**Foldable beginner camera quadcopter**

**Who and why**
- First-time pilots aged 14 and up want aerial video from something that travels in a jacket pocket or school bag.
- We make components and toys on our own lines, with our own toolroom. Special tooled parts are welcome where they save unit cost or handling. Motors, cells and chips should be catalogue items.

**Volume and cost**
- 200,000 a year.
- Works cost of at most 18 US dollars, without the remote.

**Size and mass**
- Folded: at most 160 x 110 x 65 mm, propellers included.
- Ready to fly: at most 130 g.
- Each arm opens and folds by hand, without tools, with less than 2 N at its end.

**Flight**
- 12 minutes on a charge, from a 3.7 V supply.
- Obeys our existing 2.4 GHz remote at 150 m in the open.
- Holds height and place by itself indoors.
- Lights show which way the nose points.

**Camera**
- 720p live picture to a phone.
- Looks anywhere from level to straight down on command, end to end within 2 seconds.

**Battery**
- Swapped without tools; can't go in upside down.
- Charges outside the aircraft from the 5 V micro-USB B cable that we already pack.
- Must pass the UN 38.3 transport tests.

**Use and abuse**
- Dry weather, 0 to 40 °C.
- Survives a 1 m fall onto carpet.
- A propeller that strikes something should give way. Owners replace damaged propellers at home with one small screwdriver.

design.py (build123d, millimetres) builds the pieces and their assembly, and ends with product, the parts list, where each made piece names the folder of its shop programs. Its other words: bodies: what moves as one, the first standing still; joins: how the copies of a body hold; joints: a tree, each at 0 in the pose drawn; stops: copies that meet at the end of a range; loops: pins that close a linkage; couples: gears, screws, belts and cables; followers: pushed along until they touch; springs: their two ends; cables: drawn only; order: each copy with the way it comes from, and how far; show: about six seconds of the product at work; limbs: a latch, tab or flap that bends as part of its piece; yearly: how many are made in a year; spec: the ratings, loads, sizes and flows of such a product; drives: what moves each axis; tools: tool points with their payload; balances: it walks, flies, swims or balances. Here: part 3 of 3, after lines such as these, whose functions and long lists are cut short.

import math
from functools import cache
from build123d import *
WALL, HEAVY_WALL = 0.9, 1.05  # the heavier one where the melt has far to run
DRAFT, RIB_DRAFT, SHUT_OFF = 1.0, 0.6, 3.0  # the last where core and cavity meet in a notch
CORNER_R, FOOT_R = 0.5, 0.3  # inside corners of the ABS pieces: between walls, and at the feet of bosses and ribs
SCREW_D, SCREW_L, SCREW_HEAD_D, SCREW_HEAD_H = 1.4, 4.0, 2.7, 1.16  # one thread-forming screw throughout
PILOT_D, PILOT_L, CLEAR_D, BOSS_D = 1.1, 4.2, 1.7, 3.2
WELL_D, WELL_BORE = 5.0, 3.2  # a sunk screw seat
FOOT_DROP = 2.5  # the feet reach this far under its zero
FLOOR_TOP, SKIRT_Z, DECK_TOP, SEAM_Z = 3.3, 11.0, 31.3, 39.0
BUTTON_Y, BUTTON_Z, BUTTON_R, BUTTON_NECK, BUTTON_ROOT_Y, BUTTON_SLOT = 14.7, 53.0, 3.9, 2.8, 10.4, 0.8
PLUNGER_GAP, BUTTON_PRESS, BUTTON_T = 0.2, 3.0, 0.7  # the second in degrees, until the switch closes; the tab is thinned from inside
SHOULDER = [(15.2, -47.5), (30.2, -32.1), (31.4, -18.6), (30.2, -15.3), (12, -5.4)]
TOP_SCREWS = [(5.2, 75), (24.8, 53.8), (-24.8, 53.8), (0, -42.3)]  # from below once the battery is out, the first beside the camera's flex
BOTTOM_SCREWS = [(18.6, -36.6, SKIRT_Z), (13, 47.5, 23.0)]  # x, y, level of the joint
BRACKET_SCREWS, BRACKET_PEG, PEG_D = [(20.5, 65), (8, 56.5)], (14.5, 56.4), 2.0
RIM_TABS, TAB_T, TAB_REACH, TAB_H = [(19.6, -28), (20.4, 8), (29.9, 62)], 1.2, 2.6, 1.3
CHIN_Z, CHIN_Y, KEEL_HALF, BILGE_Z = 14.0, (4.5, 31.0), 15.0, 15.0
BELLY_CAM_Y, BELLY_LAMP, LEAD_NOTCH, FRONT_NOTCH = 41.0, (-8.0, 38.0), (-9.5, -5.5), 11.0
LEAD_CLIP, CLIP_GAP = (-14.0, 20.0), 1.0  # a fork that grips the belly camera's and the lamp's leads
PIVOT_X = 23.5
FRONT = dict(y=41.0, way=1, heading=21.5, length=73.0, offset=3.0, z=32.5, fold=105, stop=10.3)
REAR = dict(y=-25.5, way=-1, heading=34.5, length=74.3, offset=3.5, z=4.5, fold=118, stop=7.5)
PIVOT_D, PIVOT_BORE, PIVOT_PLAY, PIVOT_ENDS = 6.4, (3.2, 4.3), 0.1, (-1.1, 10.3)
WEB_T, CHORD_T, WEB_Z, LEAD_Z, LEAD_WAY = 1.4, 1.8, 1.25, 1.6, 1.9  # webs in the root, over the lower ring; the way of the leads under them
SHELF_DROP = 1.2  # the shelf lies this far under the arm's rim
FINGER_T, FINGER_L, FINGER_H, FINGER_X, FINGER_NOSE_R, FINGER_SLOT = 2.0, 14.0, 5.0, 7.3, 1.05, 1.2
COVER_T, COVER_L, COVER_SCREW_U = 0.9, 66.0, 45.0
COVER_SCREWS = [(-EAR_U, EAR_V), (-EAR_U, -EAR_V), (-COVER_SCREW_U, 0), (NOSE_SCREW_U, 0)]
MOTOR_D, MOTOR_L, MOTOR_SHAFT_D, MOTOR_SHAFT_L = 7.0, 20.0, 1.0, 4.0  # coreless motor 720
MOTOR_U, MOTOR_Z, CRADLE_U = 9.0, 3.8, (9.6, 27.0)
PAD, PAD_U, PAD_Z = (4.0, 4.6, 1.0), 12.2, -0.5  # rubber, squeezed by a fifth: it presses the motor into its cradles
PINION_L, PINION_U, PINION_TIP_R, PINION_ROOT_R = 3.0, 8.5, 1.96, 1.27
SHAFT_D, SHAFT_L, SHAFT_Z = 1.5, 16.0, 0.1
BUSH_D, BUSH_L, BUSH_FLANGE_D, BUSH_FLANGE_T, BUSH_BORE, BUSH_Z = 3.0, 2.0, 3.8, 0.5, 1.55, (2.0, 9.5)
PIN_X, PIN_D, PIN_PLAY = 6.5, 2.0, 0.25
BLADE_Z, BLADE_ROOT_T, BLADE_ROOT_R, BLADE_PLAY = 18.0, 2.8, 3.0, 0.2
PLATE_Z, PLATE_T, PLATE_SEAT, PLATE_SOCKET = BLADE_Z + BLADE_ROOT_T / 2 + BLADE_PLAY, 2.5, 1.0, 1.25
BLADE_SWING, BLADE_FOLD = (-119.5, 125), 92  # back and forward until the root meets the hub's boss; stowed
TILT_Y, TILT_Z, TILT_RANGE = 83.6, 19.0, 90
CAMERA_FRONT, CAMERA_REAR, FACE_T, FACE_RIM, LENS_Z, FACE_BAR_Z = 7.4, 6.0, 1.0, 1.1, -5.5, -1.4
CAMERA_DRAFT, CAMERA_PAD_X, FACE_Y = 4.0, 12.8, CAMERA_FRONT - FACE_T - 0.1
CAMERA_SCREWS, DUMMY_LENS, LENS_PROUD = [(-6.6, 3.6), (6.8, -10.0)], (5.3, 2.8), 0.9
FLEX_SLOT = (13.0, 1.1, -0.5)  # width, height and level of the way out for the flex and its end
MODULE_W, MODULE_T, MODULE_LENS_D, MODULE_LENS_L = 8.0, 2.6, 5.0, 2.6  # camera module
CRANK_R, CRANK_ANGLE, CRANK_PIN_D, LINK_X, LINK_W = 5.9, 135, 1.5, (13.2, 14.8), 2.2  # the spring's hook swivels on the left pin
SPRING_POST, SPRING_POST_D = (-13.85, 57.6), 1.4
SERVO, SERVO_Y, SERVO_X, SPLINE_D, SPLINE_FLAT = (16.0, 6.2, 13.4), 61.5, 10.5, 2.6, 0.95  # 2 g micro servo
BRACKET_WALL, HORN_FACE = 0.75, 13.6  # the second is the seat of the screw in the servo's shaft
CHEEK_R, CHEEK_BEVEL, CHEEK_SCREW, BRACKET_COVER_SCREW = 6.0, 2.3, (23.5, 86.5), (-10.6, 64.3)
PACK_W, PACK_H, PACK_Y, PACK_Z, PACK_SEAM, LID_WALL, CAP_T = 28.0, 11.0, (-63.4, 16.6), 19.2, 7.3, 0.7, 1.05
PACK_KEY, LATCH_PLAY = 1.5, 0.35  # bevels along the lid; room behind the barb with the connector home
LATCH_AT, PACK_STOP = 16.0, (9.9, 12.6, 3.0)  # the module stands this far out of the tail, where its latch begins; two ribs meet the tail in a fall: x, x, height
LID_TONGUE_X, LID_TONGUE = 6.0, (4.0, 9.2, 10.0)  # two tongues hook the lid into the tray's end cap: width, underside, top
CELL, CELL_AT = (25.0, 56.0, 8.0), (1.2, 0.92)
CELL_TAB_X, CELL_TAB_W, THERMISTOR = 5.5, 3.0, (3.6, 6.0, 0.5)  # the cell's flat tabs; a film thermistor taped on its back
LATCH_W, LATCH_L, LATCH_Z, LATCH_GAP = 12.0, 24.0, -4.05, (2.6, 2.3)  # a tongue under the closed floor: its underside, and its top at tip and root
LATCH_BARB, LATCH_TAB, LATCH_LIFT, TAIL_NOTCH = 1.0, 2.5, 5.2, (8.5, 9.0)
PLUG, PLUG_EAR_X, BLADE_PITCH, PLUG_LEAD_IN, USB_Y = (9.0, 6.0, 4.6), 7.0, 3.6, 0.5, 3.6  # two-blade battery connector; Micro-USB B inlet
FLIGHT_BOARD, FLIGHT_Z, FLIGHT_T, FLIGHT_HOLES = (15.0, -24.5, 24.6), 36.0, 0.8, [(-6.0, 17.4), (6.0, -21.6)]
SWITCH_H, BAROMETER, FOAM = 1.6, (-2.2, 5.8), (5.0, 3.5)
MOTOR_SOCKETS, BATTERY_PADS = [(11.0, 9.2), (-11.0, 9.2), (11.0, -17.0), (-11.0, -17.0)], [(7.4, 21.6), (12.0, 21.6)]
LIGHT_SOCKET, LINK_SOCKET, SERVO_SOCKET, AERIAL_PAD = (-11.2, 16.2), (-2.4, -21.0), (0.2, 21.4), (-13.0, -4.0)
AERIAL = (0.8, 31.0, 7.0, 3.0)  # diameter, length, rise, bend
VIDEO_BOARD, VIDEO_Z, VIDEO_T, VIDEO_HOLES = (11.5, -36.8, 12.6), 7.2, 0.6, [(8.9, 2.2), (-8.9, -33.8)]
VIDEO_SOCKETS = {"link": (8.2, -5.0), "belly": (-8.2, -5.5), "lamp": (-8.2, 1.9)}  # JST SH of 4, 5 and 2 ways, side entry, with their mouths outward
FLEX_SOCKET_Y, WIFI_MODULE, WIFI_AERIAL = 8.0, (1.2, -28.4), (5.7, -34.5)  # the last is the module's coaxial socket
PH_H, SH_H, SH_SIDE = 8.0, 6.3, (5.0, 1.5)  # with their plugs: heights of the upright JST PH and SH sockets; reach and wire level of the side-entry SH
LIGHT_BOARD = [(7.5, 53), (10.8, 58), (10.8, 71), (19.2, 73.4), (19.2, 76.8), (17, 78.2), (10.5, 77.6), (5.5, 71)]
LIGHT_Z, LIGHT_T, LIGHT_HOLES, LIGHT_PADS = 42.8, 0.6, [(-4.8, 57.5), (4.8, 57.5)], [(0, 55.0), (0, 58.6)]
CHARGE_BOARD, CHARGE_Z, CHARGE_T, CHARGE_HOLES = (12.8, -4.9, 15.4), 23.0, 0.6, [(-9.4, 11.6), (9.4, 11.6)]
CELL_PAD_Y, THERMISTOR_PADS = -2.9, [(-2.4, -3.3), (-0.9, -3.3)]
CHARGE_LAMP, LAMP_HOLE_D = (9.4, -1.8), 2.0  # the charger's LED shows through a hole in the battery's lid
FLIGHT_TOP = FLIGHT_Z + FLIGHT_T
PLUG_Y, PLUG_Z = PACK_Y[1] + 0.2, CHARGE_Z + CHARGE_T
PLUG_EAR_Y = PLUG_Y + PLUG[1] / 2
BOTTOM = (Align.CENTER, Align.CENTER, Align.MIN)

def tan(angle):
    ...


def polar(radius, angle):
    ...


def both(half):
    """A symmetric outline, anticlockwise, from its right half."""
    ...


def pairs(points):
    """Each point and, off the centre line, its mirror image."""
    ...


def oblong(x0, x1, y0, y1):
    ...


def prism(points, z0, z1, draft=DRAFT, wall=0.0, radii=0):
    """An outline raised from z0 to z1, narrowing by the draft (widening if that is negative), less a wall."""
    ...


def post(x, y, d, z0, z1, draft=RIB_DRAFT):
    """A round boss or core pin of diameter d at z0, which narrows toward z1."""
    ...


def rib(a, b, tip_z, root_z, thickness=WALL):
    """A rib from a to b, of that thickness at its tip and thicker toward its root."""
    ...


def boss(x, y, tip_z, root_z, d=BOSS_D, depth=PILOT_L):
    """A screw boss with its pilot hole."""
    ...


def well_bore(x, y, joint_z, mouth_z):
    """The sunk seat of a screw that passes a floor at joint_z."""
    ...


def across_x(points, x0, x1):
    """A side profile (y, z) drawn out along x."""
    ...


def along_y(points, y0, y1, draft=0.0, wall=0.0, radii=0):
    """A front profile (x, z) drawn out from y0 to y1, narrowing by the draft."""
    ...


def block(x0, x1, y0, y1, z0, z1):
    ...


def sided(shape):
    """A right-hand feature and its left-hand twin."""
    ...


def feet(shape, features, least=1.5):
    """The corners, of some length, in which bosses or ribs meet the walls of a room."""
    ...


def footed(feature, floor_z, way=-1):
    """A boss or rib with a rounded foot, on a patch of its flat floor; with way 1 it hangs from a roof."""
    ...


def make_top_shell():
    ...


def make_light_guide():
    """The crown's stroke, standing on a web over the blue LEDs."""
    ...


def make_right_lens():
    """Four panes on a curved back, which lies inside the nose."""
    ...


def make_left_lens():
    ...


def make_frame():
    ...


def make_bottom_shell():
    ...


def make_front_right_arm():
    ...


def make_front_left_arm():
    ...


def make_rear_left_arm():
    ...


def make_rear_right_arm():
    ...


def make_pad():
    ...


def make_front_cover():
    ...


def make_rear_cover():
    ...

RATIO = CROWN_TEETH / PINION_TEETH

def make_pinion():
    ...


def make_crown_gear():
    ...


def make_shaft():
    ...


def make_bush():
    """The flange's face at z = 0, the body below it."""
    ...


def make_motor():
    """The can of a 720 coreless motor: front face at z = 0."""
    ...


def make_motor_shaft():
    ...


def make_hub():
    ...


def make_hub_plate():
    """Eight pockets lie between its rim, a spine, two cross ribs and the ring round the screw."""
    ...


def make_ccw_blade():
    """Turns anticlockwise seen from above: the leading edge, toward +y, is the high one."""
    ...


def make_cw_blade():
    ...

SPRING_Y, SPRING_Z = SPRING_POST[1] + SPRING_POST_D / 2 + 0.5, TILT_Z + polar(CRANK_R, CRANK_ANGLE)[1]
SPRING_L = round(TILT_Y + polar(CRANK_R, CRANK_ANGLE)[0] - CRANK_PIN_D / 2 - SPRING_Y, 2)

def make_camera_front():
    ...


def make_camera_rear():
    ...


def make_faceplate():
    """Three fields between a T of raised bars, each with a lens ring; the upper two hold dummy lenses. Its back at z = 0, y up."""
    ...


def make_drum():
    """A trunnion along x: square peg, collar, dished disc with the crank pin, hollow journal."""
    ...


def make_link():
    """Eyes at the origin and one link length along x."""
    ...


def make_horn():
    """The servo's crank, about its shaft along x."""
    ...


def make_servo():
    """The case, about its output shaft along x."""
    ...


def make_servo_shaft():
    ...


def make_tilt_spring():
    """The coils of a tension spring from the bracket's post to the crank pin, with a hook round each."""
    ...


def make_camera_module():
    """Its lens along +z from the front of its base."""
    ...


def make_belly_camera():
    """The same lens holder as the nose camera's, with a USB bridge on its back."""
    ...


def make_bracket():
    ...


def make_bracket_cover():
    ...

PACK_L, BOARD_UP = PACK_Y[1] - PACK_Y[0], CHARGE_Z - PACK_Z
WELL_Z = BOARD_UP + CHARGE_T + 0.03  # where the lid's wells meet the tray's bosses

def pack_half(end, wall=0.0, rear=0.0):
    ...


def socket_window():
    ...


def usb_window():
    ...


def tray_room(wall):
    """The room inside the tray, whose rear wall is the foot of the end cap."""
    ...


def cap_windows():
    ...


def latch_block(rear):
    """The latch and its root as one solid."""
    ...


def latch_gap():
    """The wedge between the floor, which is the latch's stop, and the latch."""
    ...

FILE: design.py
def make_battery_tray():
    bosses, catch = [(x, y - PACK_Y[0]) for x, y in CHARGE_HOLES], SHOULDER[0][1] + TAIL_NOTCH[1] + WALL - PACK_Y[0] - LATCH_AT + LATCH_PLAY
    front, board_top = CELL_AT[0] + CELL[1] + 0.65, BOARD_UP + CHARGE_T
    with BuildPart() as room:
        add(tray_room(WALL))
        # A wall from side to side keeps the cell off the charge board in a crash; the tabs pass its notches
        notch = prism(oblong(CELL_TAB_X - CELL_TAB_W / 2 - 0.8, CELL_TAB_X + CELL_TAB_W / 2 + 0.8, front - 2, front + 2), board_top, PACK_H, -DRAFT)
        wall = rib((-PACK_W, front), (PACK_W, front), PACK_SEAM - 0.1, 0) - sided(notch)
        add(wall, mode=Mode.SUBTRACT)
        fillet(feet(room.part, [wall]), WALL / 2)
        for x, y in bosses:  # the board lies on ribs, round two bosses
            fittings = [rib((x, front), (x, front + 3.5), BOARD_UP, 0), rib((x, y + 1.2), (x, PACK_L), BOARD_UP, 0), boss(x, y, WELL_Z, 0, depth=3.5)]
            for fitting in fittings:
                add(footed(fitting, WALL), mode=Mode.SUBTRACT)
    with BuildPart() as tray:
        # The long lower edges are rounded by one wall more than the corners inside, and run in the hangers' rounded corners
        bilge = along_y(both([(PACK_W / 2 - 0.1, -0.02), (PACK_W / 2 + 0.4, PACK_H)]), -1, PACK_L + 1, radii=[CORNER_R + WALL, 0, 0, CORNER_R + WALL])
        add([pack_half(0) & bilge, pack_half(PACK_H) & prism(oblong(-PACK_W, PACK_W, -1, CAP_T), PACK_SEAM, PACK_H + 1, RIB_DRAFT)])
        add([room.part, socket_window(), usb_window(), *cap_windows()], mode=Mode.SUBTRACT)
        # Latch: a tongue on a gusseted root, with a barb and a thumb tab
        slope = across_x([(LATCH_L + 1, 0.2), (LATCH_L + 1, LATCH_Z), (LATCH_L + 9, 0.2)], -LATCH_W, LATCH_W)
        with Locations((0, LATCH_AT, 0)):
            add([latch_block(0.3), *sided(rib((LATCH_W / 2 - 1.2, LATCH_L), (LATCH_W / 2 - 1.2, LATCH_L + 9), LATCH_Z, 0.2) & slope)])
            add(latch_gap(), mode=Mode.SUBTRACT)
            add(across_x([(catch, LATCH_Z + 0.2), (catch, LATCH_Z - LATCH_BARB), (catch + 0.6, LATCH_Z - LATCH_BARB), (catch + 3.2, LATCH_Z + 0.2)], -4, 4))
            add(prism(oblong(-LATCH_W / 2 + 0.6, LATCH_W / 2 - 0.6, 0.5, 2.1), LATCH_Z + 0.2, LATCH_Z - LATCH_TAB, radii=0.5))
            # Ribs that meet the bottom shell's tail before a fall can load the plug
            add(sided(rib((PACK_STOP[0], -1.0), (PACK_STOP[1], -1.0), -PACK_STOP[2], 0.2, TAB_T)))
    return tray.part


def lid_room(wall):
    """Open at the rear, where the tray's cap closes it."""
    return pack_half(PACK_H, wall, -3)


def make_battery_lid():
    wells, (width, low, high) = [(x, y - PACK_Y[0]) for x, y in CHARGE_HOLES], LID_TONGUE
    sides = (LID_TONGUE_X - width / 2, LID_TONGUE_X + width / 2)
    with BuildPart() as lid:
        add(pack_half(PACK_H) & prism(oblong(-PACK_W, PACK_W, CAP_T + 0.05, 2 * PACK_L), PACK_SEAM, PACK_H + 1, RIB_DRAFT))
        add([lid_room(LID_WALL), socket_window()], mode=Mode.SUBTRACT)
        add(sided(block(*sides, 0.2, CAP_T + 1.6, low, high) + block(*sides, CAP_T + 0.1, CAP_T + 1.6, low, PACK_H - 0.4)))
        add([post(x, y, WELL_D, WELL_Z, PACK_H - 0.4, -RIB_DRAFT) for x, y in wells])  # they hold the board down too
        add([well_bore(x, y, WELL_Z, PACK_H + 1) for x, y in wells], mode=Mode.SUBTRACT)
        with Locations((CHARGE_LAMP[0], CHARGE_LAMP[1] - PACK_Y[0], PACK_H)):
            Hole(LAMP_HOLE_D / 2, 2 * LID_WALL)
    return lid.part


def make_thermistor():
    with BuildPart() as film:
        Box(*THERMISTOR, align=(Align.CENTER, Align.MAX, Align.MIN))
    return film.part


def make_cell():
    with BuildPart() as cell:
        Box(*CELL, align=(Align.CENTER, Align.MIN, Align.MIN))
        fillet(cell.edges(), 1.2)
    return cell.part


def blades(play):
    return [block(x - 0.3 - play, x + 0.3 + play, -4.6 - play, 1, 1.0 - play, 3.6 + play) for x in (BLADE_PITCH / 2, -BLADE_PITCH / 2)]


def make_battery_socket():
    """Its mouth at y = 0, with a funnel for each blade, standing on z = 0."""
    with BuildPart() as socket:
        Box(*PLUG, align=(Align.CENTER, Align.MAX, Align.MIN))
        add(blades(0.03), mode=Mode.SUBTRACT)
        chamfer([edge for wire in socket.faces().sort_by(Axis.Y)[-1].inner_wires() for edge in wire.edges()], PLUG_LEAD_IN)
    return socket.part


def make_battery_plug():
    """The mating half, with pointed blades and two screw ears along its underside."""
    with BuildPart() as plug:
        Box(*PLUG, align=(Align.CENTER, Align.MIN, Align.MIN))
        add(blades(0))
        chamfer(plug.edges().group_by(Axis.Y)[0], 0.2)
        with BuildSketch():
            with Locations((0, PLUG[1] / 2)):
                SlotCenterToCenter(2 * PLUG_EAR_X, 3.8)
            with Locations((PLUG_EAR_X, PLUG[1] / 2), (-PLUG_EAR_X, PLUG[1] / 2)):
                Circle(CLEAR_D / 2, mode=Mode.SUBTRACT)
        extrude(amount=WALL)
    return plug.part


# ---------------------------------------------------------------- boards (bare, in the aircraft's x and y) and small parts

def board_outline(size):
    half, rear, front = size
    return oblong(-half, half, rear, front)


def bare_board(outline, thickness, holes, hole_d):
    with BuildPart() as board:
        with BuildSketch():
            Polygon(*outline, align=None)
            with Locations(*holes):
                Circle(hole_d / 2, mode=Mode.SUBTRACT)
        extrude(amount=thickness, dir=(0, 0, 1))
    return board.part


def cut_corners(outline, by=1.5):
    ends = zip([outline[-1], *outline], outline, [*outline[1:], outline[0]])
    return [(b[0] + (p[0] - b[0]) * by / math.dist(p, b), b[1] + (p[1] - b[1]) * by / math.dist(p, b)) for a, b, c in ends for p in (a, c)]


FLIGHT_EDGE, VIDEO_EDGE, CHARGE_EDGE = (cut_corners(board_outline(size)) for size in (FLIGHT_BOARD, VIDEO_BOARD, CHARGE_BOARD))
LIGHT_EDGE, BOARD_HOLE_D, BOSS_HOLE_D = both(LIGHT_BOARD), 1.8, BOSS_D + 0.2


def make_flight_board():
    return bare_board(FLIGHT_EDGE, FLIGHT_T, FLIGHT_HOLES, BOARD_HOLE_D)


def make_video_board():
    return bare_board(VIDEO_EDGE, VIDEO_T, VIDEO_HOLES, BOARD_HOLE_D)


def make_light_board():
    return bare_board(LIGHT_EDGE, LIGHT_T, LIGHT_HOLES, BOARD_HOLE_D)


def make_charge_board():
    return bare_board(CHARGE_EDGE, CHARGE_T, CHARGE_HOLES, BOSS_HOLE_D)


def make_foam():
    """An open-cell pad over the barometer. Its adhesive face sticks to a post in the top shell; its dry face lies on the sensor's port."""
    # Drawn unsqueezed: the sensor presses into it
    with BuildPart() as foam:
        Box(FOAM[0], FOAM[0], FOAM[1], align=BOTTOM)
    return foam.part


def make_aerial():
    """A quarter wave of insulated wire, which stands on its pad and bends over."""
    d, length, rise, radius = AERIAL
    with BuildPart() as aerial:
        with BuildLine(Plane.XZ) as path:
            FilletPolyline((0, 0), (0, rise), (length - rise, rise), radius=radius)
        with BuildSketch():
            Circle(d / 2)
        sweep(path=path.line)
    return aerial.part


def make_lamp():
    with BuildPart() as lamp:
        Cylinder(1.9, 1.0, align=BOTTOM)
        Cylinder(1.5, 3.66, align=BOTTOM)
        with Locations((0, 0, 3.66)):
            Sphere(1.5)
        with Locations((1.25, 0), (-1.25, 0)):
            Box(0.5, 0.5, 4, align=(Align.CENTER, Align.CENTER, Align.MAX))
    return lamp.part


def make_screw():
    """Pan head with a cross recess; it bears at z = 0."""
    with BuildPart() as screw:
        Cylinder(SCREW_HEAD_D / 2, SCREW_HEAD_H, align=BOTTOM)
        fillet(screw.edges().sort_by(Axis.Z)[-1], 0.5)
        add([post(0, 0, SCREW_D, 0, 1.12 - SCREW_L, 0), Solid.make_cone(0.15, SCREW_D / 2, 1.12, Plane.XY.offset(-SCREW_L))])
        with Locations((0, 0, SCREW_HEAD_H)):
            Box(1.5, 0.35, 1.2, mode=Mode.SUBTRACT)
            Box(0.35, 1.5, 1.2, mode=Mode.SUBTRACT)
    return screw.part


# ---------------------------------------------------------------- places

BODY = Pos(0, 0, FOOT_DROP)


class Corner:
    """One of the four arms: its places, and the names of its joints and copies."""

    def __init__(self, number, name, arm, side, bar):
        self.number, self.name, self.arm, self.side, self.bar = number, name, arm, side, bar  # bar: the hub's angle from +x
        self.spin = side * arm["way"]  # 1: anticlockwise seen from above
        heading = arm["way"] * arm["heading"]
        self.heading = heading if side > 0 else 180 - heading
        self.hinge = BODY * Pos(side * PIVOT_X, arm["y"], arm["z"]) * Rot(0, 0, self.heading)
        self.pod = self.hinge * Pos(arm["length"], self.spin * arm["offset"], 0)
        self.motor = self.pod * Pos(-MOTOR_U, 0, MOTOR_Z) * Rot(0, 90, 0)
        self.hub = self.pod * Rot(0, 0, self.bar - self.heading)
        self.blades = [self.hub * Rot(0, 0, turn) * Pos(PIN_X, 0, BLADE_Z) for turn in (0, 180)]
        self.screws = [self.pod * Pos(u, v, -COVER_T) * Rot(180, 0, 0) for u, v in COVER_SCREWS]


CORNERS = [Corner(1, "front right", FRONT, 1, 117), Corner(2, "front left", FRONT, -1, 62.5),
           Corner(3, "rear right", REAR, 1, 225), Corner(4, "rear left", REAR, -1, -46.5)]
UP = Rot(180, 0, 0)  # a screw driven from below
TILT, SERVO_AT, PACK = BODY * Pos(0, TILT_Y, TILT_Z), BODY * Pos(0, SERVO_Y, TILT_Z), BODY * Pos(0, PACK_Y[0], PACK_Z)
CRANK = Pos(LINK_X[0], *polar(CRANK_R, CRANK_ANGLE))
FORWARD = Rot(-90, 0, 0)  # z along +y
SPRING = BODY * Pos(SPRING_POST[0], SPRING_Y, SPRING_Z) * FORWARD

SENSOR = PACK * Pos(sum(x for x, _ in THERMISTOR_PADS) / 2, CELL_AT[0] + CELL[1] - 2, CELL_AT[1] + CELL[2])

SCREWS = {
    **{c.name: c.screws for c in CORNERS},
    **{f"{c.name} hub": [c.hub * Pos(0, 0, PLATE_Z + PLATE_SEAT)] for c in CORNERS},
    "top shell": [BODY * Pos(x, y, SEAM_Z - WALL) * UP for x, y in TOP_SCREWS],
    "bottom shell": [BODY * Pos(x, y, z - WALL) * UP for x, y, z in pairs(BOTTOM_SCREWS)],
    "flight board": [BODY * Pos(x, y, FLIGHT_TOP) for x, y in FLIGHT_HOLES],
    "video board": [BODY * Pos(x, y, VIDEO_Z + VIDEO_T) for x, y in VIDEO_HOLES],
    "light board": [BODY * Pos(x, y, LIGHT_Z) * UP for x, y in LIGHT_HOLES],
    "plug": [BODY * Pos(x, PLUG_EAR_Y, PLUG_Z) * UP for x in (PLUG_EAR_X, -PLUG_EAR_X)],
    "bracket": [BODY * Pos(x, y, DECK_TOP) for x, y in pairs(BRACKET_SCREWS)],
    "battery": [BODY * Pos(x, y, PACK_Z + WELL_Z + WALL) for x, y in CHARGE_HOLES],
    "cheeks": [BODY * Pos(x, y, TILT_Z + WALL) for x, y in pairs([CHEEK_SCREW])],
    "bracket cover": [BODY * Pos(*BRACKET_COVER_SCREW, TILT_Z - WALL) * UP],
    "servo crank": [SERVO_AT * Pos(HORN_FACE, 0, 0) * Rot(0, 90, 0)],
    "camera": [TILT * Pos(x, -WALL, z) * Rot(90, 0, 0) for x, z in CAMERA_SCREWS],
}

if __name__ == "__main__":
    screw, bush, drum, module = make_screw(), make_bush(), make_drum(), make_camera_module()
    motor, motor_shaft, pinion, gear, shaft = make_motor(), make_motor_shaft(), make_pinion(), make_crown_gear(), make_shaft()
    hub, hub_plate, ccw_blade, cw_blade = make_hub(), make_hub_plate(), make_ccw_blade(), make_cw_blade()
    front_cover, rear_cover, pad = make_front_cover(), make_rear_cover(), make_pad()
    assembly = Compound(children=[
        BODY * make_frame(),  # Mid frame-1
        BODY * make_top_shell(),  # Top shell-1
        BODY * make_bottom_shell(),  # Bottom shell-1
        BODY * make_light_guide(),  # Crown light guide-1
        BODY * make_right_lens(),  # Right headlight lens-1
        BODY * make_left_lens(),  # Left headlight lens-1
        CORNERS[0].hinge * make_front_right_arm(),  # Front right arm-1
        CORNERS[1].hinge * make_front_left_arm(),  # Front left arm-1
        CORNERS[2].hinge * make_rear_right_arm(),  # Rear right arm-1
        CORNERS[3].hinge * make_rear_left_arm(),  # Rear left arm-1
        *[c.pod * front_cover for c in CORNERS[:2]],  # Front arm cover
        *[c.pod * rear_cover for c in CORNERS[2:]],  # Rear arm cover
        *[c.motor * motor for c in CORNERS],  # Motor
        *[c.pod * Pos(-PAD_U, 0, PAD_Z) * pad for c in CORNERS],  # Motor pad
        *[c.motor * motor_shaft for c in CORNERS],  # Motor shaft
        *[c.motor * Pos(0, 0, MOTOR_U - PINION_U) * Rot(0, 0, 180) * pinion for c in CORNERS],  # Pinion
        *[c.pod * gear for c in CORNERS],  # Crown gear
        *[c.pod * Pos(0, 0, SHAFT_Z) * shaft for c in CORNERS],  # Rotor shaft
        *[c.pod * place * bush for c in CORNERS for place in (Pos(0, 0, BUSH_Z[0]), Pos(0, 0, BUSH_Z[1]) * UP)],  # Bush
        *[c.hub * hub for c in CORNERS],  # Propeller hub
        *[c.hub * Pos(0, 0, PLATE_Z) * hub_plate for c in CORNERS],  # Hub plate
        *[place * ccw_blade for c in CORNERS if c.spin > 0 for place in c.blades],  # Propeller blade CCW
        *[place * cw_blade for c in CORNERS if c.spin < 0 for place in c.blades],  # Propeller blade CW
        BODY * make_bracket(),  # Camera bracket-1
        BODY * make_bracket_cover(),  # Bracket cover-1
        TILT * make_camera_front(),  # Camera front shell-1
        TILT * make_camera_rear(),  # Camera rear shell-1
        TILT * Pos(0, FACE_Y + 0.02, 0) * Rot(90, 0, 0) * Rot(0, 180, 0) * make_faceplate(),  # Camera window-1
        *[TILT * turn * drum for turn in (Location(), Rot(90, 0, 0) * Rot(0, 0, 180))],  # Trunnion drum
        TILT * Pos(0, FACE_Y + LENS_PROUD - MODULE_LENS_L, LENS_Z) * FORWARD * module,  # Camera module-1
        BODY * Pos(0, BELLY_CAM_Y, CHIN_Z + 0.3 + MODULE_LENS_L) * UP * make_belly_camera(),  # Belly camera module-1
        SERVO_AT * make_servo(),  # Tilt servo-1
        SERVO_AT * make_servo_shaft(),  # Tilt servo shaft-1
        SERVO_AT * make_horn(),  # Servo crank-1
        SERVO_AT * CRANK * Plane.YZ.location * make_link(),  # Tilt link-1
        SPRING * make_tilt_spring(),  # Tilt spring-1
        PACK * make_battery_tray(),  # Battery tray-1
        PACK * make_battery_lid(),  # Battery lid-1
        PACK * Pos(0, *CELL_AT) * make_cell(),  # Cell-1
        SENSOR * make_thermistor(),  # Cell thermistor-1
        BODY * Pos(0, 0, CHARGE_Z) * make_charge_board(),  # Charge board-1
        BODY * Pos(0, PLUG_Y, PLUG_Z) * make_battery_socket(),  # Battery socket-1
        BODY * Pos(0, PLUG_Y, PLUG_Z) * make_battery_plug(),  # Battery plug-1
        BODY * Pos(0, 0, FLIGHT_Z) * make_flight_board(),  # Flight board-1
        BODY * Pos(0, 0, VIDEO_Z) * make_video_board(),  # Video board-1
        BODY * Pos(0, 0, LIGHT_Z) * make_light_board(),  # Light board-1
        BODY * Pos(*BAROMETER, FLIGHT_TOP) * make_foam(),  # Barometer foam-1
        BODY * Pos(*AERIAL_PAD, FLIGHT_TOP) * make_aerial(),  # Radio aerial-1
        BODY * Pos(*BELLY_LAMP, CHIN_Z + WALL + 4.2) * UP * make_lamp(),  # Belly lamp-1
        *[place * screw for places in SCREWS.values() for place in places],  # Screw
    ])


# ---------------------------------------------------------------- product

def point(place, *at):
    return [round(v, 3) for v in (place * Pos(*at or (0, 0, 0))).position]


def heading(place, *way):
    return [round(b - a, 4) for a, b in zip(place.position, (place * Pos(*way)).position)]


def screws(*groups):
    names = [group for group, places in SCREWS.items() for _ in places]
    return [f"Screw-{k + 1}" for k, group in enumerate(names) if group in groups]


def made(folder, material, finish):
    return {"folder": folder, "material": material, "finish": finish}


def put(copies, way=None, travel=20):
    return {"put": copies if isinstance(copies, list) else [copies], **({"from": way, "travel": travel} if way else {})}


SILVER, DARK, BLACK, ACETAL = "#a9a9ae paint", "#56565a plastic", "#2e2e31 plastic", "acetal (POM)"
ABOVE, BELOW, AHEAD, BEHIND, RIGHT, LEFT = [0, 0, 1], [0, 0, -1], [0, 1, 0], [0, -1, 0], [1, 0, 0], [-1, 0, 0]
MOTOR = "coreless DC motor 720, 7 x 20 mm, 3.7 V 2 A, 49000 rpm"
TILT_SERVO = "micro servo 2 g, 3.7 V 0.15 A, 0.007 N m, with potentiometer"

bodies = {"frame": ["Mid frame-1"],
          "camera": ["Camera front shell-1", "Camera rear shell-1", "Camera window-1", "Trunnion drum-1", "Trunnion drum-2", "Camera module-1", *screws("camera")],
          "servo crank": ["Tilt servo shaft-1", "Servo crank-1", *screws("servo crank")], "tilt link": ["Tilt link-1"],
          "battery": ["Battery tray-1", "Battery lid-1", "Cell-1", "Cell thermistor-1", "Charge board-1", "Battery socket-1", *screws("battery")]}
joins = [["Right headlight lens-1", "Top shell-1", "glue"], ["Left headlight lens-1", "Top shell-1", "glue"],
         ["Camera window-1", "Camera front shell-1", "glue"], ["Camera module-1", "Camera front shell-1", "glue"],
         ["Belly camera module-1", "Bottom shell-1", "glue"], ["Belly lamp-1", "Bottom shell-1", "glue"], ["Barometer foam-1", "Top shell-1", "glue"],
         ["Radio aerial-1", "Flight board-1", "solder"],
         ["Cell-1", "Battery tray-1", "glue"], ["Cell thermistor-1", "Cell-1", "glue"],
         ["Battery socket-1", "Charge board-1", "solder"]]  # its two pins in the board aren't drawn
joints, stops, couples, drives, limbs, followers, arm_groups, propeller_steps, stowed = [], [], [], [], [], [], [], [], {}

for c in reversed(CORNERS):  # the rear arms fold first
    n, arm, name = c.number, c.arm, c.name
    beam, cover = f"{name.capitalize()} arm-1", f"{name.split()[0].capitalize()} arm cover-{(n - 1) % 2 + 1}"
    shelf = "Mid frame-1" if arm is FRONT else "Bottom shell-1"
    can, armature, small, large, spindle, boss_, plate = (f"{piece}-{n}" for piece in ("Motor", "Motor shaft", "Pinion", "Crown gear", "Rotor shaft", "Propeller hub", "Hub plate"))
    low_bush, high_bush, outward = f"Bush-{2 * n - 1}", f"Bush-{2 * n}", heading(c.pod, 1, 0, 0)
    c.blade_copies = [f"Propeller blade {'CCW' if c.spin > 0 else 'CW'}-{k + 2 * (arm is REAR)}" for k in (1, 2)]
    bodies |= {f"{name} arm": [beam, cover, can, f"Motor pad-{n}", low_bush, high_bush, *screws(name)], f"{name} armature": [armature, small],
               f"{name} propeller": [spindle, large, boss_, plate, *screws(f"{name} hub")],
               **{f"{name} blade {k + 1}": [copy] for k, copy in enumerate(c.blade_copies)}}
    joins += [[small, armature, "press"], [large, spindle, "press"], [boss_, spindle, "press"], [high_bush, beam, "press"], [low_bush, cover, "press"]]

    # The blades hang loose, and the spin throws them straight. Stowed, the hub bar lies across the aircraft and both blades lie back along the arm
    bar = c.bar - c.spin * arm["fold"]
    across = 180 * round(bar / 180)
    swing = BLADE_FOLD * arm["way"] * (1 if across % 360 == 0 else -1)
    blade_range = sorted(c.spin * end for end in BLADE_SWING)
    ready = {f"{name} rotor": (across - bar) * c.spin, f"{name} blade 1": swing, f"{name} blade 2": -swing}
    clear = {joint: value for joint, value in stowed.items() if arm is FRONT and joint.startswith(f"rear {name.split()[1]}")}
    stowed |= {**ready, f"{name} fold": arm["fold"]}
    joints += [{"name": f"{name} fold", "type": "hinge", "on": "frame", "moves": f"{name} arm", "at": point(c.hinge), "axis": [0, 0, -c.spin],
                "range": [0, arm["fold"]], "after": {**clear, **ready}, "holds_by": [f"{name} detent", beam], "lifted": True},
               {"name": f"{name} rotor", "type": "hinge", "on": f"{name} arm", "moves": f"{name} propeller", "at": point(c.pod, 0, 0, MOTOR_Z), "axis": [0, 0, c.spin]},
               {"name": f"{name} motor", "type": "hinge", "on": f"{name} arm", "moves": f"{name} armature", "at": point(c.motor), "axis": outward},
               *[{"name": f"{name} blade {k + 1}", "type": "hinge", "on": f"{name} propeller", "moves": f"{name} blade {k + 1}", "at": point(place),
                  "axis": ABOVE, "range": blade_range} for k, place in enumerate(c.blades)]]
    stops += [{"joint": f"{name} fold", "at": end, "between": [beam, shelf]} for end in (0, arm["fold"])]
    stops += [{"joint": f"{name} blade {k + 1}", "at": c.spin * end, "between": [copy, boss_]} for k, copy in enumerate(c.blade_copies) for end in BLADE_SWING]
    couples.append({"follows": f"{name} motor", "drive": f"{name} rotor", "ratio": RATIO * c.spin, "between": [small, large]})
    drives.append({"joint": f"{name} rotor", "by": [can, armature], "rated": 0.003, "peak": 0.0047, "speed": 45600})  # at 1.3 A and 2 A; 7,600 rpm lifts 47 g

    finger = lambda x, y, z: [c.side * (PIVOT_X + x), arm["y"] + arm["way"] * y, arm["z"] + z]
    ends = finger(-FINGER_X - FINGER_T - 0.5, 0.2 - FINGER_L, -SHELF_DROP - WALL - 0.2), finger(-FINGER_X + FINGER_NOSE_R + 0.5, 2, FINGER_H + 0.2)
    limbs.append({"name": f"{name} detent", "of": shelf, "box": [list(map(min, *ends)), list(map(max, *ends))],
                  "at": point(BODY, *finger(-FINGER_X - FINGER_T / 2, -FINGER_L, 0)), "axis": [0, 0, c.spin], "range": [0, 4.4]})
    followers.append({"joint": f"{name} detent", "between": [f"{name} detent", beam], "toward": -1})

    arm_groups += [{"group": f"{name} spindle", "steps": [put(large), put(spindle, ABOVE)]},
                   {"group": f"{name} motor", "steps": [put([can, armature]), put(small, outward, 8)]},
                   {"group": f"{name} cover", "steps": [put(cover), put([low_bush, f"Motor pad-{n}"], ABOVE, 8)]},
                   {"group": f"{name} arm", "steps": [put(beam), put(high_bush, BELOW), put(f"@{name} spindle", BELOW), put(f"@{name} motor", BELOW),
                                                      put(f"@{name} cover", BELOW, 10), put(screws(name), BELOW, 10)]}]
    propeller_steps += [put(boss_, ABOVE, 10), put(c.blade_copies, ABOVE, 10), put(plate, ABOVE, 10), put(screws(f"{name} hub"), ABOVE, 10)]

joints += [{"name": "camera tilt", "type": "hinge", "on": "frame", "moves": "camera", "at": point(TILT), "axis": LEFT, "range": [0, TILT_RANGE]},
           {"name": "tilt servo", "type": "hinge", "on": "frame", "moves": "servo crank", "at": point(SERVO_AT, SERVO_X, 0, 0), "axis": LEFT, "range": [0, TILT_RANGE]},
           {"name": "link pin", "type": "hinge", "on": "servo crank", "moves": "tilt link", "at": point(SERVO_AT * CRANK, 0.7, 0, 0), "axis": LEFT},
           {"name": "battery", "type": "slide", "on": "frame", "moves": "battery", "at": point(PACK, 0, PACK_L / 2, PACK_SEAM), "axis": BEHIND,
            "range": [0, PACK_L + 6], "comes_out": True, "after": {"battery latch": LATCH_LIFT}, "holds_by": ["battery latch", "Bottom shell-1"]}]
stops.append({"joint": "battery", "at": 0, "between": ["Battery socket-1", "Battery plug-1"]})
drives.append({"joint": "tilt servo", "by": ["Tilt servo-1", "Tilt servo shaft-1"], "rated": 0.005, "peak": 0.007, "speed": 90})
limbs += [{"name": "battery latch", "of": "Battery tray-1", "box": [[-LATCH_W / 2 - 0.5, LATCH_AT, LATCH_Z - LATCH_TAB - 0.2], [LATCH_W / 2 + 0.5, LATCH_AT + LATCH_L - 0.8, -1.2]],
           "at": point(PACK, 0, LATCH_AT + LATCH_L - 0.6, (LATCH_Z - LATCH_GAP[1]) / 2), "axis": LEFT, "range": [0, LATCH_LIFT]},
          {"name": "power button", "of": "Top shell-1", "box": [[-BUTTON_R, BUTTON_ROOT_Y + 0.1, SEAM_Z - 1], [BUTTON_R, BUTTON_Y + BUTTON_R, 55]],
           "at": point(BODY, 0, BUTTON_ROOT_Y, BUTTON_Z), "axis": LEFT, "range": [0, BUTTON_PRESS]}]

order = [
    *arm_groups,
    {"group": "crank drum", "steps": [put("Trunnion drum-1"), put("Tilt link-1", LEFT, 10)]},
    {"group": "camera", "steps": [put("Camera front shell-1"), put("Camera module-1", BEHIND), put("Camera window-1", AHEAD), put("@crank drum", BEHIND),
                                  put("Trunnion drum-2", BEHIND), put("Camera rear shell-1", BEHIND, 30), put(screws("camera"), BEHIND)]},  # drums and link are now captive
    {"group": "servo", "steps": [put(["Tilt servo-1", "Tilt servo shaft-1"]), put("Servo crank-1", RIGHT, 10), put(screws("servo crank"), RIGHT, 10)]},
    {"group": "tilt drive", "steps": [put("@camera"), put("@servo", LEFT, 10)]},
    {"group": "gimbal", "steps": [put("Camera bracket-1"), put("@tilt drive", BELOW, 30), put("Tilt spring-1", BELOW), put("Bracket cover-1", BELOW),
                                  put(screws("cheeks"), ABOVE), put(screws("bracket cover"), BELOW)]},
    {"group": "top", "steps": [put("Top shell-1"), {"put": ["Right headlight lens-1", "Left headlight lens-1"], "path": [[0, -4, 0], [0, 0, -12]]},
                               put(["Crown light guide-1", "Barometer foam-1"], BELOW), put("Light board-1", BELOW), put(screws("light board"), BELOW)]},
    {"group": "bottom", "steps": [put("Bottom shell-1"), put(["Belly camera module-1", "Belly lamp-1", "Video board-1"], ABOVE, 30), put(screws("video board"), ABOVE, 30)]},
    {"group": "charge board", "steps": [put("Charge board-1"), put("Battery socket-1", ABOVE, 10)]},
    {"group": "battery", "steps": [put("Battery tray-1"), put("Cell-1", ABOVE), put("@charge board", ABOVE), put("Cell thermistor-1", ABOVE),
                                   {"put": ["Battery lid-1"], "path": [[0, 1.0, 0], [0, 0, 12]]}, put(screws("battery"), ABOVE)]},
    put("Mid frame-1"), put("Battery plug-1", BELOW), put(screws("plug"), BELOW),
    put("@gimbal", BELOW), put(screws("bracket"), ABOVE),
    put("@rear right arm", BELOW), put("@rear left arm", BELOW), put("@bottom", BELOW, 30), put(screws("bottom shell"), BELOW, 25),  # with the frame on its back
    put("@front right arm", ABOVE), put("@front left arm", ABOVE),
    put("Flight board-1", ABOVE), put(screws("flight board"), ABOVE), put("Radio aerial-1", ABOVE),
    put("@top", ABOVE), put(screws("top shell"), BELOW, 40),  # last, when every lead is plugged in
    *propeller_steps, put("@battery", BEHIND, PACK_L + 6),
]


def lead(d, colour, *corners):
    """A lead from corner to corner, each (x, y, z) in the body's coordinates or (moving body, point), bent to a little over three diameters."""
    owners = [corner[0] if len(corner) == 2 else "frame" for corner in corners]
    points = [Vector(corner[1] if len(corner) == 2 else point(BODY, *corner)) for corner in corners]
    ways = [(b - a).normalized() for a, b in zip(points, points[1:])]
    through = [(owners[0], points[0], ways[0])]
    for owner, corner, before, after in zip(owners[1:], points[1:], ways, ways[1:]):
        run = BEND * d * tan(before.get_angle(after) / 2)
        through += [(owner, corner - before * run, before), (owner, corner + after * run, after)]
    through.append((owners[-1], points[-1], ways[-1]))
    return {"d": d, "finish": f"{colour} rubber", "through": [[owner, [round(v, 2) for v in at], [round(v, 3) for v in way]] for owner, at, way in through]}


def motor_lead(c, pole):
    """From the motor's end cap past the cover's boss, up the hollow pivot, and through the ring's notch to the flight board."""
    arm, (x, y) = c.arm, MOTOR_SOCKETS[c.number - 1]
    in_arm = lambda place, *at: (f"{c.name} arm", point(place, *at))
    lane = -pole * arm["way"]  # pole 1 is plus and ends on pin 1; the front sockets are turned half round from the rear ones
    across, level = -lane * c.side, arm["z"] + PIVOT_ENDS[1] + 1.9
    apart = across * 0.45
    way = [in_arm(c.pod, -MOTOR_U - MOTOR_L, across * 1.4, MOTOR_Z), in_arm(c.pod, -MOTOR_U - MOTOR_L - 4, across * 1.4, MOTOR_Z),
           in_arm(c.pod, -COVER_SCREW_U, across * 2.9, 3), in_arm(c.hinge, 15, c.spin * (arm["offset"] - 0.6) + apart, 0.6),
           in_arm(c.hinge, 8.4, c.spin * (arm["offset"] - 1.2) + apart, 0.6), in_arm(c.hinge, 5.2, apart, LEAD_Z), in_arm(c.hinge, -0.3, apart, LEAD_Z)]
    axis_x, axis_y, _ = point(c.hinge, -0.3, apart, 0)
    notch_x = c.side * (PIVOT_X - 0.6) + math.copysign(0.45, axis_x - point(c.hinge, -0.3, 0, 0)[0])
    way += [(axis_x, axis_y, level), (notch_x, arm["y"] - arm["way"] * 6.5, level)]
    if arm is FRONT:
        way += [(x + c.side * (2.2 + lane * 0.45), 24, LOOM_Z)]
    else:
        riser = (c.side * RISER_X, RISER_Y + lane * 0.5)
        way += [(c.side * RISER_X, RISER_Y - 5.5, level + lane * 0.45), (*riser, level + lane * 0.45), (*riser, FLIGHT_TOP + 4), (c.side * 14, y + 4 - lane, LOOM_Z)]
    colours = ("red", "blue") if c.spin < 0 else ("white", "black")
    return lead(0.8, colours[pole < 0], *way, (x, y - lane, LOOM_Z), (x, y - lane, FLIGHT_TOP + PH_H))


def to_video(socket, out, shift=0.0):
    """The last two corners of a lead that enters a socket of the video board from the side."""
    (x, y), (reach, level) = VIDEO_SOCKETS[socket], SH_SIDE
    return [(x + math.copysign(reach + more, x), y + shift, VIDEO_Z + VIDEO_T + level) for more in (out, 0)]


BEND, LOOM_Z, RISER_X, RISER_Y = 3.3, 47.6, 17.1, -7.2
NOTCH_X, PLUG_BACK, CELL_FRONT = sum(LEAD_NOTCH) / 2, PLUG_Y + PLUG[1], PACK_Y[0] + CELL_AT[0] + CELL[1]
MODULE_MIDDLE, LAMP_TOP = FACE_Y + LENS_PROUD - MODULE_LENS_L - MODULE_T / 2, CHIN_Z + WALL + 8.2
in_pack = lambda *corners: [("battery", point(BODY, *corner)) for corner in corners]

# Supply rails
#   VBAT  3.7 V, 9 A peak, 4.5 to 5.6 A in hover: cell -> 12 A fuse and protection on the charge board, which opens at 15 A or more -> blade connector
#         -> red and black leads -> flight board
#   VMOT  3.7 V, 8 A: VBAT through a 3 milliohm shunt, to the four motors
#   VSW   3.7 V, 1.2 A: VBAT through the power latch (top button); lights, servo, and by the link to the video board
#   +3V0  0.05 A: regulator on the flight board; controller, gyro, barometer, radio, current amplifier
#   +3V3  0.55 A: step-up converter and regulator on the video board, from 2.5 to 4.2 V; Wi-Fi module, belly camera and lamp, and 2.8 V and 1.5 V for the nose camera
#   VBUS  5 V, 0.3 A: Micro-USB on the battery module -> charger -> cell, which carries the charger's thermistor
# Loads and inputs
#   Rotor motors 1-4, about 1.1 A each in hover and 2 A at full throttle: low-side MOSFETs Q1-Q4 with freewheel diodes, JST PH sockets J2-J5,
#     two AWG 28 leads through each arm and pivot. A blocked motor would take 5.5 A: the controller reads the shunt in every pulse,
#     ramps the duty to keep each motor to 2 A, and stops all four after 0.2 s of stall
#   Tilt servo, 0.15 A: pulses from the controller, socket J9 of the flight board, three leads
#   Nose camera: JPEG over its parallel port, flex socket J2 of the video board. Belly camera, for optical flow: USB, socket J3. Both run at once
#   Crown light and headlights: MOSFET Q7, socket J6, two leads; belly lamp: socket J4 of the video board, two leads;
#     red tail light: on the video board, 0.02 A from VSW
#   Gyro and barometer: I2C on the flight board. No brakes or encoders. The top button drops the latch, and the gates' pull-downs stop the motors
# Pin 1 of each socket takes: a motor's red or white lead (VMOT), the servo's orange lead (signal), and the red lead of the lights and the belly lamp (anode)
# Every lead is laid in with its plug on. The plugs aren't drawn, and each lead ends at the back of its plug
cables = [motor_lead(c, pole) for c in CORNERS for pole in (1, -1)]
for side, colour, (x, y), (sense_x, sense_y), (light_x, light_y) in zip((-1, 1), ("red", "black"), BATTERY_PADS, THERMISTOR_PADS, LIGHT_PADS):
    blade_x, blade_z, tab_x, cell_z = side * BLADE_PITCH / 2, PLUG_Z + PLUG[2] / 2, side * CELL_TAB_X, PACK_Z + CELL_AT[1]
    light, lamp, film_z = (LIGHT_SOCKET[0] + side / 2, LIGHT_SOCKET[1]), (BELLY_LAMP[0] - side * 1.25, BELLY_LAMP[1]), cell_z + CELL[2] + THERMISTOR[2] / 2
    cables += [lead(1.3, colour, (blade_x, PLUG_BACK, blade_z), (blade_x, y + 8.8, blade_z), (x, y + 8.8, 42), (x, y, 42), (x, y, FLIGHT_TOP)),
               lead(0.2, "grey", *in_pack((tab_x, CELL_FRONT, cell_z + CELL[2] / 2), (tab_x, CELL_PAD_Y - 1.2, cell_z + CELL[2] / 2), (tab_x, CELL_PAD_Y, PLUG_Z + 0.1))),
               lead(0.4, "black", *in_pack((sense_x, CELL_FRONT - 2, film_z), (sense_x, sense_y, film_z), (sense_x, sense_y, PLUG_Z))),
               # The light's leads lie in a loop, so that the top shell can stand beside the frame while they are plugged in
               lead(0.6, colour, (*light, FLIGHT_TOP + SH_H), (*light, 45.6), (side / 2 - 7, 30, 45.6), (side / 2 - 7, 48, 45.6 + side / 3), (7 - side / 2, 48, 44 + side / 3),
                    (7 - side / 2, 35, 42), (-side / 2, 35, 39.6 + side / 3), (light_x - side / 2, light_y - 4, 39.6 + side / 3), (light_x, light_y, 39.6 + side / 3), (light_x, light_y, LIGHT_Z)),
               lead(0.5, colour, (*lamp, LAMP_TOP), (*lamp, LAMP_TOP + 2.4), (lamp[0] - 2, 31, LAMP_TOP + 2.4), (LEAD_CLIP[0], LEAD_CLIP[1] + 4, 15.2 - side * 0.3),
                    (LEAD_CLIP[0], LEAD_CLIP[1] - 4, 13.4 - side * 0.3), (-15.4 - side * 0.3, 7, 11.5), *to_video("lamp", 2.2 + side * 0.3, -side / 2))]
cables += [
    # Link between the boards, a four-core ribbon: it is plugged into the video board first, and drawn up outside the battery bay
    lead(0.8, "white", (*LINK_SOCKET, FLIGHT_TOP + SH_H), (*LINK_SOCKET, 46), (LINK_SOCKET[0] + 6, -9, 46), (RISER_X - 0.4, VIDEO_SOCKETS["link"][1], 46),
         (RISER_X, VIDEO_SOCKETS["link"][1], FLIGHT_Z), *to_video("link", 3.6)),
    # Nose camera, a flex: over the bracket, and in an S in the hull, which lets the bottom shell stand off while it is plugged in
    lead(0.15, "#c07a20", *[("camera", point(TILT, 0, y, z)) for y, z in ((MODULE_MIDDLE, LENS_Z + MODULE_W / 2), (MODULE_MIDDLE, FLEX_SLOT[2]), (-CAMERA_REAR - 1.5, FLEX_SLOT[2]))],
         *[(0, y, z) for y, z in ((69.6, 27), (69.6, DECK_TOP + 0.6), (51, DECK_TOP + 0.6), (51, 28.5), (34, 28.5), (34, 25), (50, 25), (50, 21.5), (33, 21.5), (16, 10.4))],
         (0, FLEX_SOCKET_Y + 5.6, VIDEO_Z + VIDEO_T + 0.8), (0, FLEX_SOCKET_Y + 4.4, VIDEO_Z + VIDEO_T + 0.8)),
    # Tilt servo: signal, plus and minus
    *[lead(0.5, colour, (SERVO_X - SERVO[0], SERVO_Y, TILT_Z + 1.6 + core * 0.6), (NOTCH_X - 0.4, SERVO_Y, TILT_Z + 1.6 + core * 0.6),
           (NOTCH_X - 0.4, 46 + core * 0.6, TILT_Z + 1.6 + core * 0.6), (NOTCH_X - 0.4, 46 + core * 0.6, 35 - core * 0.6), (core - 4, 30, 38), (SERVO_SOCKET[0] + core, 26.4, 45.4),
           (SERVO_SOCKET[0] + core, SERVO_SOCKET[1], 45.4), (SERVO_SOCKET[0] + core, SERVO_SOCKET[1], FLIGHT_TOP + SH_H))
      for core, colour in ((-1, "orange"), (0, "red"), (1, "brown"))],
    # Belly camera, a round lead of four cores and a screen
    lead(1.0, "black", (0, BELLY_CAM_Y - MODULE_W / 2, CHIN_Z + 4.4), (0, 33.5, CHIN_Z + 4.4), (LEAD_CLIP[0], LEAD_CLIP[1] + 6, 14.4), (LEAD_CLIP[0], LEAD_CLIP[1] - 4, 12),
         (-16.8, 8, 12.6), *to_video("belly", 3.5)),
    # Wi-Fi aerial: a coaxial lead from the module's socket, stripped for a quarter wave along the board's edge
    lead(0.8, "grey", (*WIFI_AERIAL, VIDEO_Z + VIDEO_T + 2.4), (*WIFI_AERIAL, 13.4), (11.4, -31, 13.4), (11.4, AERIAL[1] - 31, 13.4)),
]

spinning = lambda turns: {f"{c.name} rotor": 360 * turns + stowed[f"{c.name} rotor"] for c in CORNERS}
folded = lambda part, share: {joint: value * share for joint, value in stowed.items() if part(joint)}
blade_joints, rear_folds, front_folds = (lambda j: "blade" in j), (lambda j: j.startswith("rear") and "fold" in j), (lambda j: j.startswith("front") and "fold" in j)

product = {
    "name": "Foldable camera quadcopter drone",
    "yearly": 200000,
    "pieces": {
        "Mid frame": made("mid_frame", "ABS", SILVER),
        "Top shell": made("top_shell", "ABS", SILVER),
        "Bottom shell": made("bottom_shell", "ABS", SILVER),
        "Crown light guide": made("light_guide", "PC", "#9fe4ff plastic"),
        "Right headlight lens": made("right_lens", "SAN", "#ffffff plastic"),
        "Left headlight lens": made("left_lens", "SAN", "#ffffff plastic"),
        "Front right arm": made("front_right_arm", "ABS", DARK),
        "Front left arm": made("front_left_arm", "ABS", DARK),
        "Rear right arm": made("rear_right_arm", "ABS", DARK),
        "Rear left arm": made("rear_left_arm", "ABS", DARK),
        "Front arm cover": made("front_cover", "PP", DARK),
        "Rear arm cover": made("rear_cover", "PP", DARK),
        "Motor pad": made("motor_pad", "rubber EPDM", "black rubber"),
        "Pinion": made("pinion", "PA6", "white plastic"),
        "Crown gear": made("crown_gear", ACETAL, "white plastic"),
        "Rotor shaft": made("rotor_shaft", "stainless steel 420", "stainless steel"),
        "Bush": made("bush", "brass C260", "brass"),
        "Propeller hub": made("hub", "ABS", DARK),
        "Hub plate": made("hub_plate", "ABS", "#6a6a6e plastic"),
        "Propeller blade CCW": made("ccw_blade", "PP", DARK),
        "Propeller blade CW": made("cw_blade", "PP", DARK),
        "Camera bracket": made("bracket", "PP", BLACK),
        "Bracket cover": made("bracket_cover", "PP", BLACK),
        "Camera front shell": made("camera_front", "ABS", BLACK),
        "Camera rear shell": made("camera_rear", "ABS", BLACK),
        "Camera window": made("faceplate", "acrylic", "#1b1d22 plastic"),
        "Trunnion drum": made("drum", "PA6", "black plastic"),
        "Servo crank": made("servo_crank", ACETAL, "black plastic"),
        "Tilt link": made("tilt_link", "PA6", "black plastic"),
        "Tilt spring": made("tilt_spring", "stainless steel 304", "stainless steel"),
        "Battery tray": made("battery_tray", "ABS", DARK),
        "Battery lid": made("battery_lid", "PP", DARK),
        "Flight board": made("flight_board", "FR4", "green"),
        "Video board": made("video_board", "FR4", "blue"),
        "Light board": made("light_board", "FR4", "white"),
        "Charge board": made("charge_board", "FR4", "green"),
        "Barometer foam": made("barometer_foam", "foam", "black foam"),
        "Motor": {"bought": MOTOR, "finish": "nickel", "material": "steel", "grams": 3.1},
        "Motor shaft": {"bought": MOTOR, "finish": "steel", "material": "steel", "grams": 0.13},
        "Tilt servo": {"bought": TILT_SERVO, "finish": "black plastic", "material": "plastic", "grams": 1.7},
        "Tilt servo shaft": {"bought": TILT_SERVO, "finish": "white plastic", "material": "plastic", "grams": 0.1},
        "Camera module": {"bought": "camera module OV3660, 720p JPEG, 8 x 8 mm, 2.8 V 0.1 A, parallel port on a 24-way flex of 160 mm", "finish": "black plastic",
                          "material": "plastic", "grams": 0.5},
        "Belly camera module": {"bought": "USB camera module VGA, 8 x 8 mm, 3.3 V 0.1 A, round screened lead with a 5-way JST SH plug", "finish": "black plastic", "material": "plastic", "grams": 0.5},
        "Cell thermistor": {"bought": "film NTC thermistor 10k, with leads", "finish": "#c07a20 plastic", "material": "plastic", "grams": 0.02},
        "Cell": {"bought": "lithium polymer battery cell 802556, 3.7 V 1.12 Ah 20 C", "finish": "aluminium", "material": "lithium polymer", "grams": 21.7},
        "Battery socket": {"bought": "two-blade battery socket 10 A, board mount", "finish": "black plastic", "material": "plastic", "grams": 0.35},
        "Battery plug": {"bought": "two-blade battery plug 10 A, panel mount", "finish": "black plastic", "material": "plastic", "grams": 0.45},
        "Radio aerial": {"bought": "quarter-wave wire aerial 2.4 GHz, 31 mm", "finish": "grey plastic", "material": "copper", "grams": 0.04},
        "Belly lamp": {"bought": "LED 3", "finish": "clear"},
        "Screw": {"bought": "TAPPING 1.4x4", "finish": "blackened steel"},
    },
    "bodies": bodies, "joins": joins, "joints": joints, "stops": stops, "couples": couples, "limbs": limbs, "followers": followers,
    "loops": [{"between": ["tilt link", "camera"], "at": point(TILT * CRANK, 0.7, 0, 0), "axis": LEFT}],
    "springs": [{"copy": "Tilt spring-1", "from": ["frame", point(SPRING)], "to": ["camera", point(SPRING, 0, 0, SPRING_L)]}],
    "drives": drives,
    "tools": [{"on": "Camera window-1", "at": point(TILT, 0, CAMERA_FRONT, LENS_Z), "payload_kg": 0}],  # it carries only its camera
    "balances": True,  # it flies
    "cables": cables,
    "order": order,
    "show": [{"light": True, "seconds": 0.3},
             {"move": {**spinning(4), "tilt servo": TILT_RANGE}, "seconds": 1.6, "steady": True},
             {"move": {**spinning(7), "tilt servo": 0}, "seconds": 1.2, "steady": True},
             {"move": folded(blade_joints, 1), "seconds": 0.6}, {"move": folded(rear_folds, 1), "seconds": 0.7}, {"move": folded(front_folds, 1), "seconds": 0.7},
             {"move": folded(front_folds, 0), "seconds": 0.6}, {"move": folded(rear_folds, 0), "seconds": 0.6}, {"move": folded(blade_joints, 0), "seconds": 0.4}],
    "spec": {"size": [250, 240, None], "grams": 120, "volts": 3.7, "run_hours": 0.2},
}
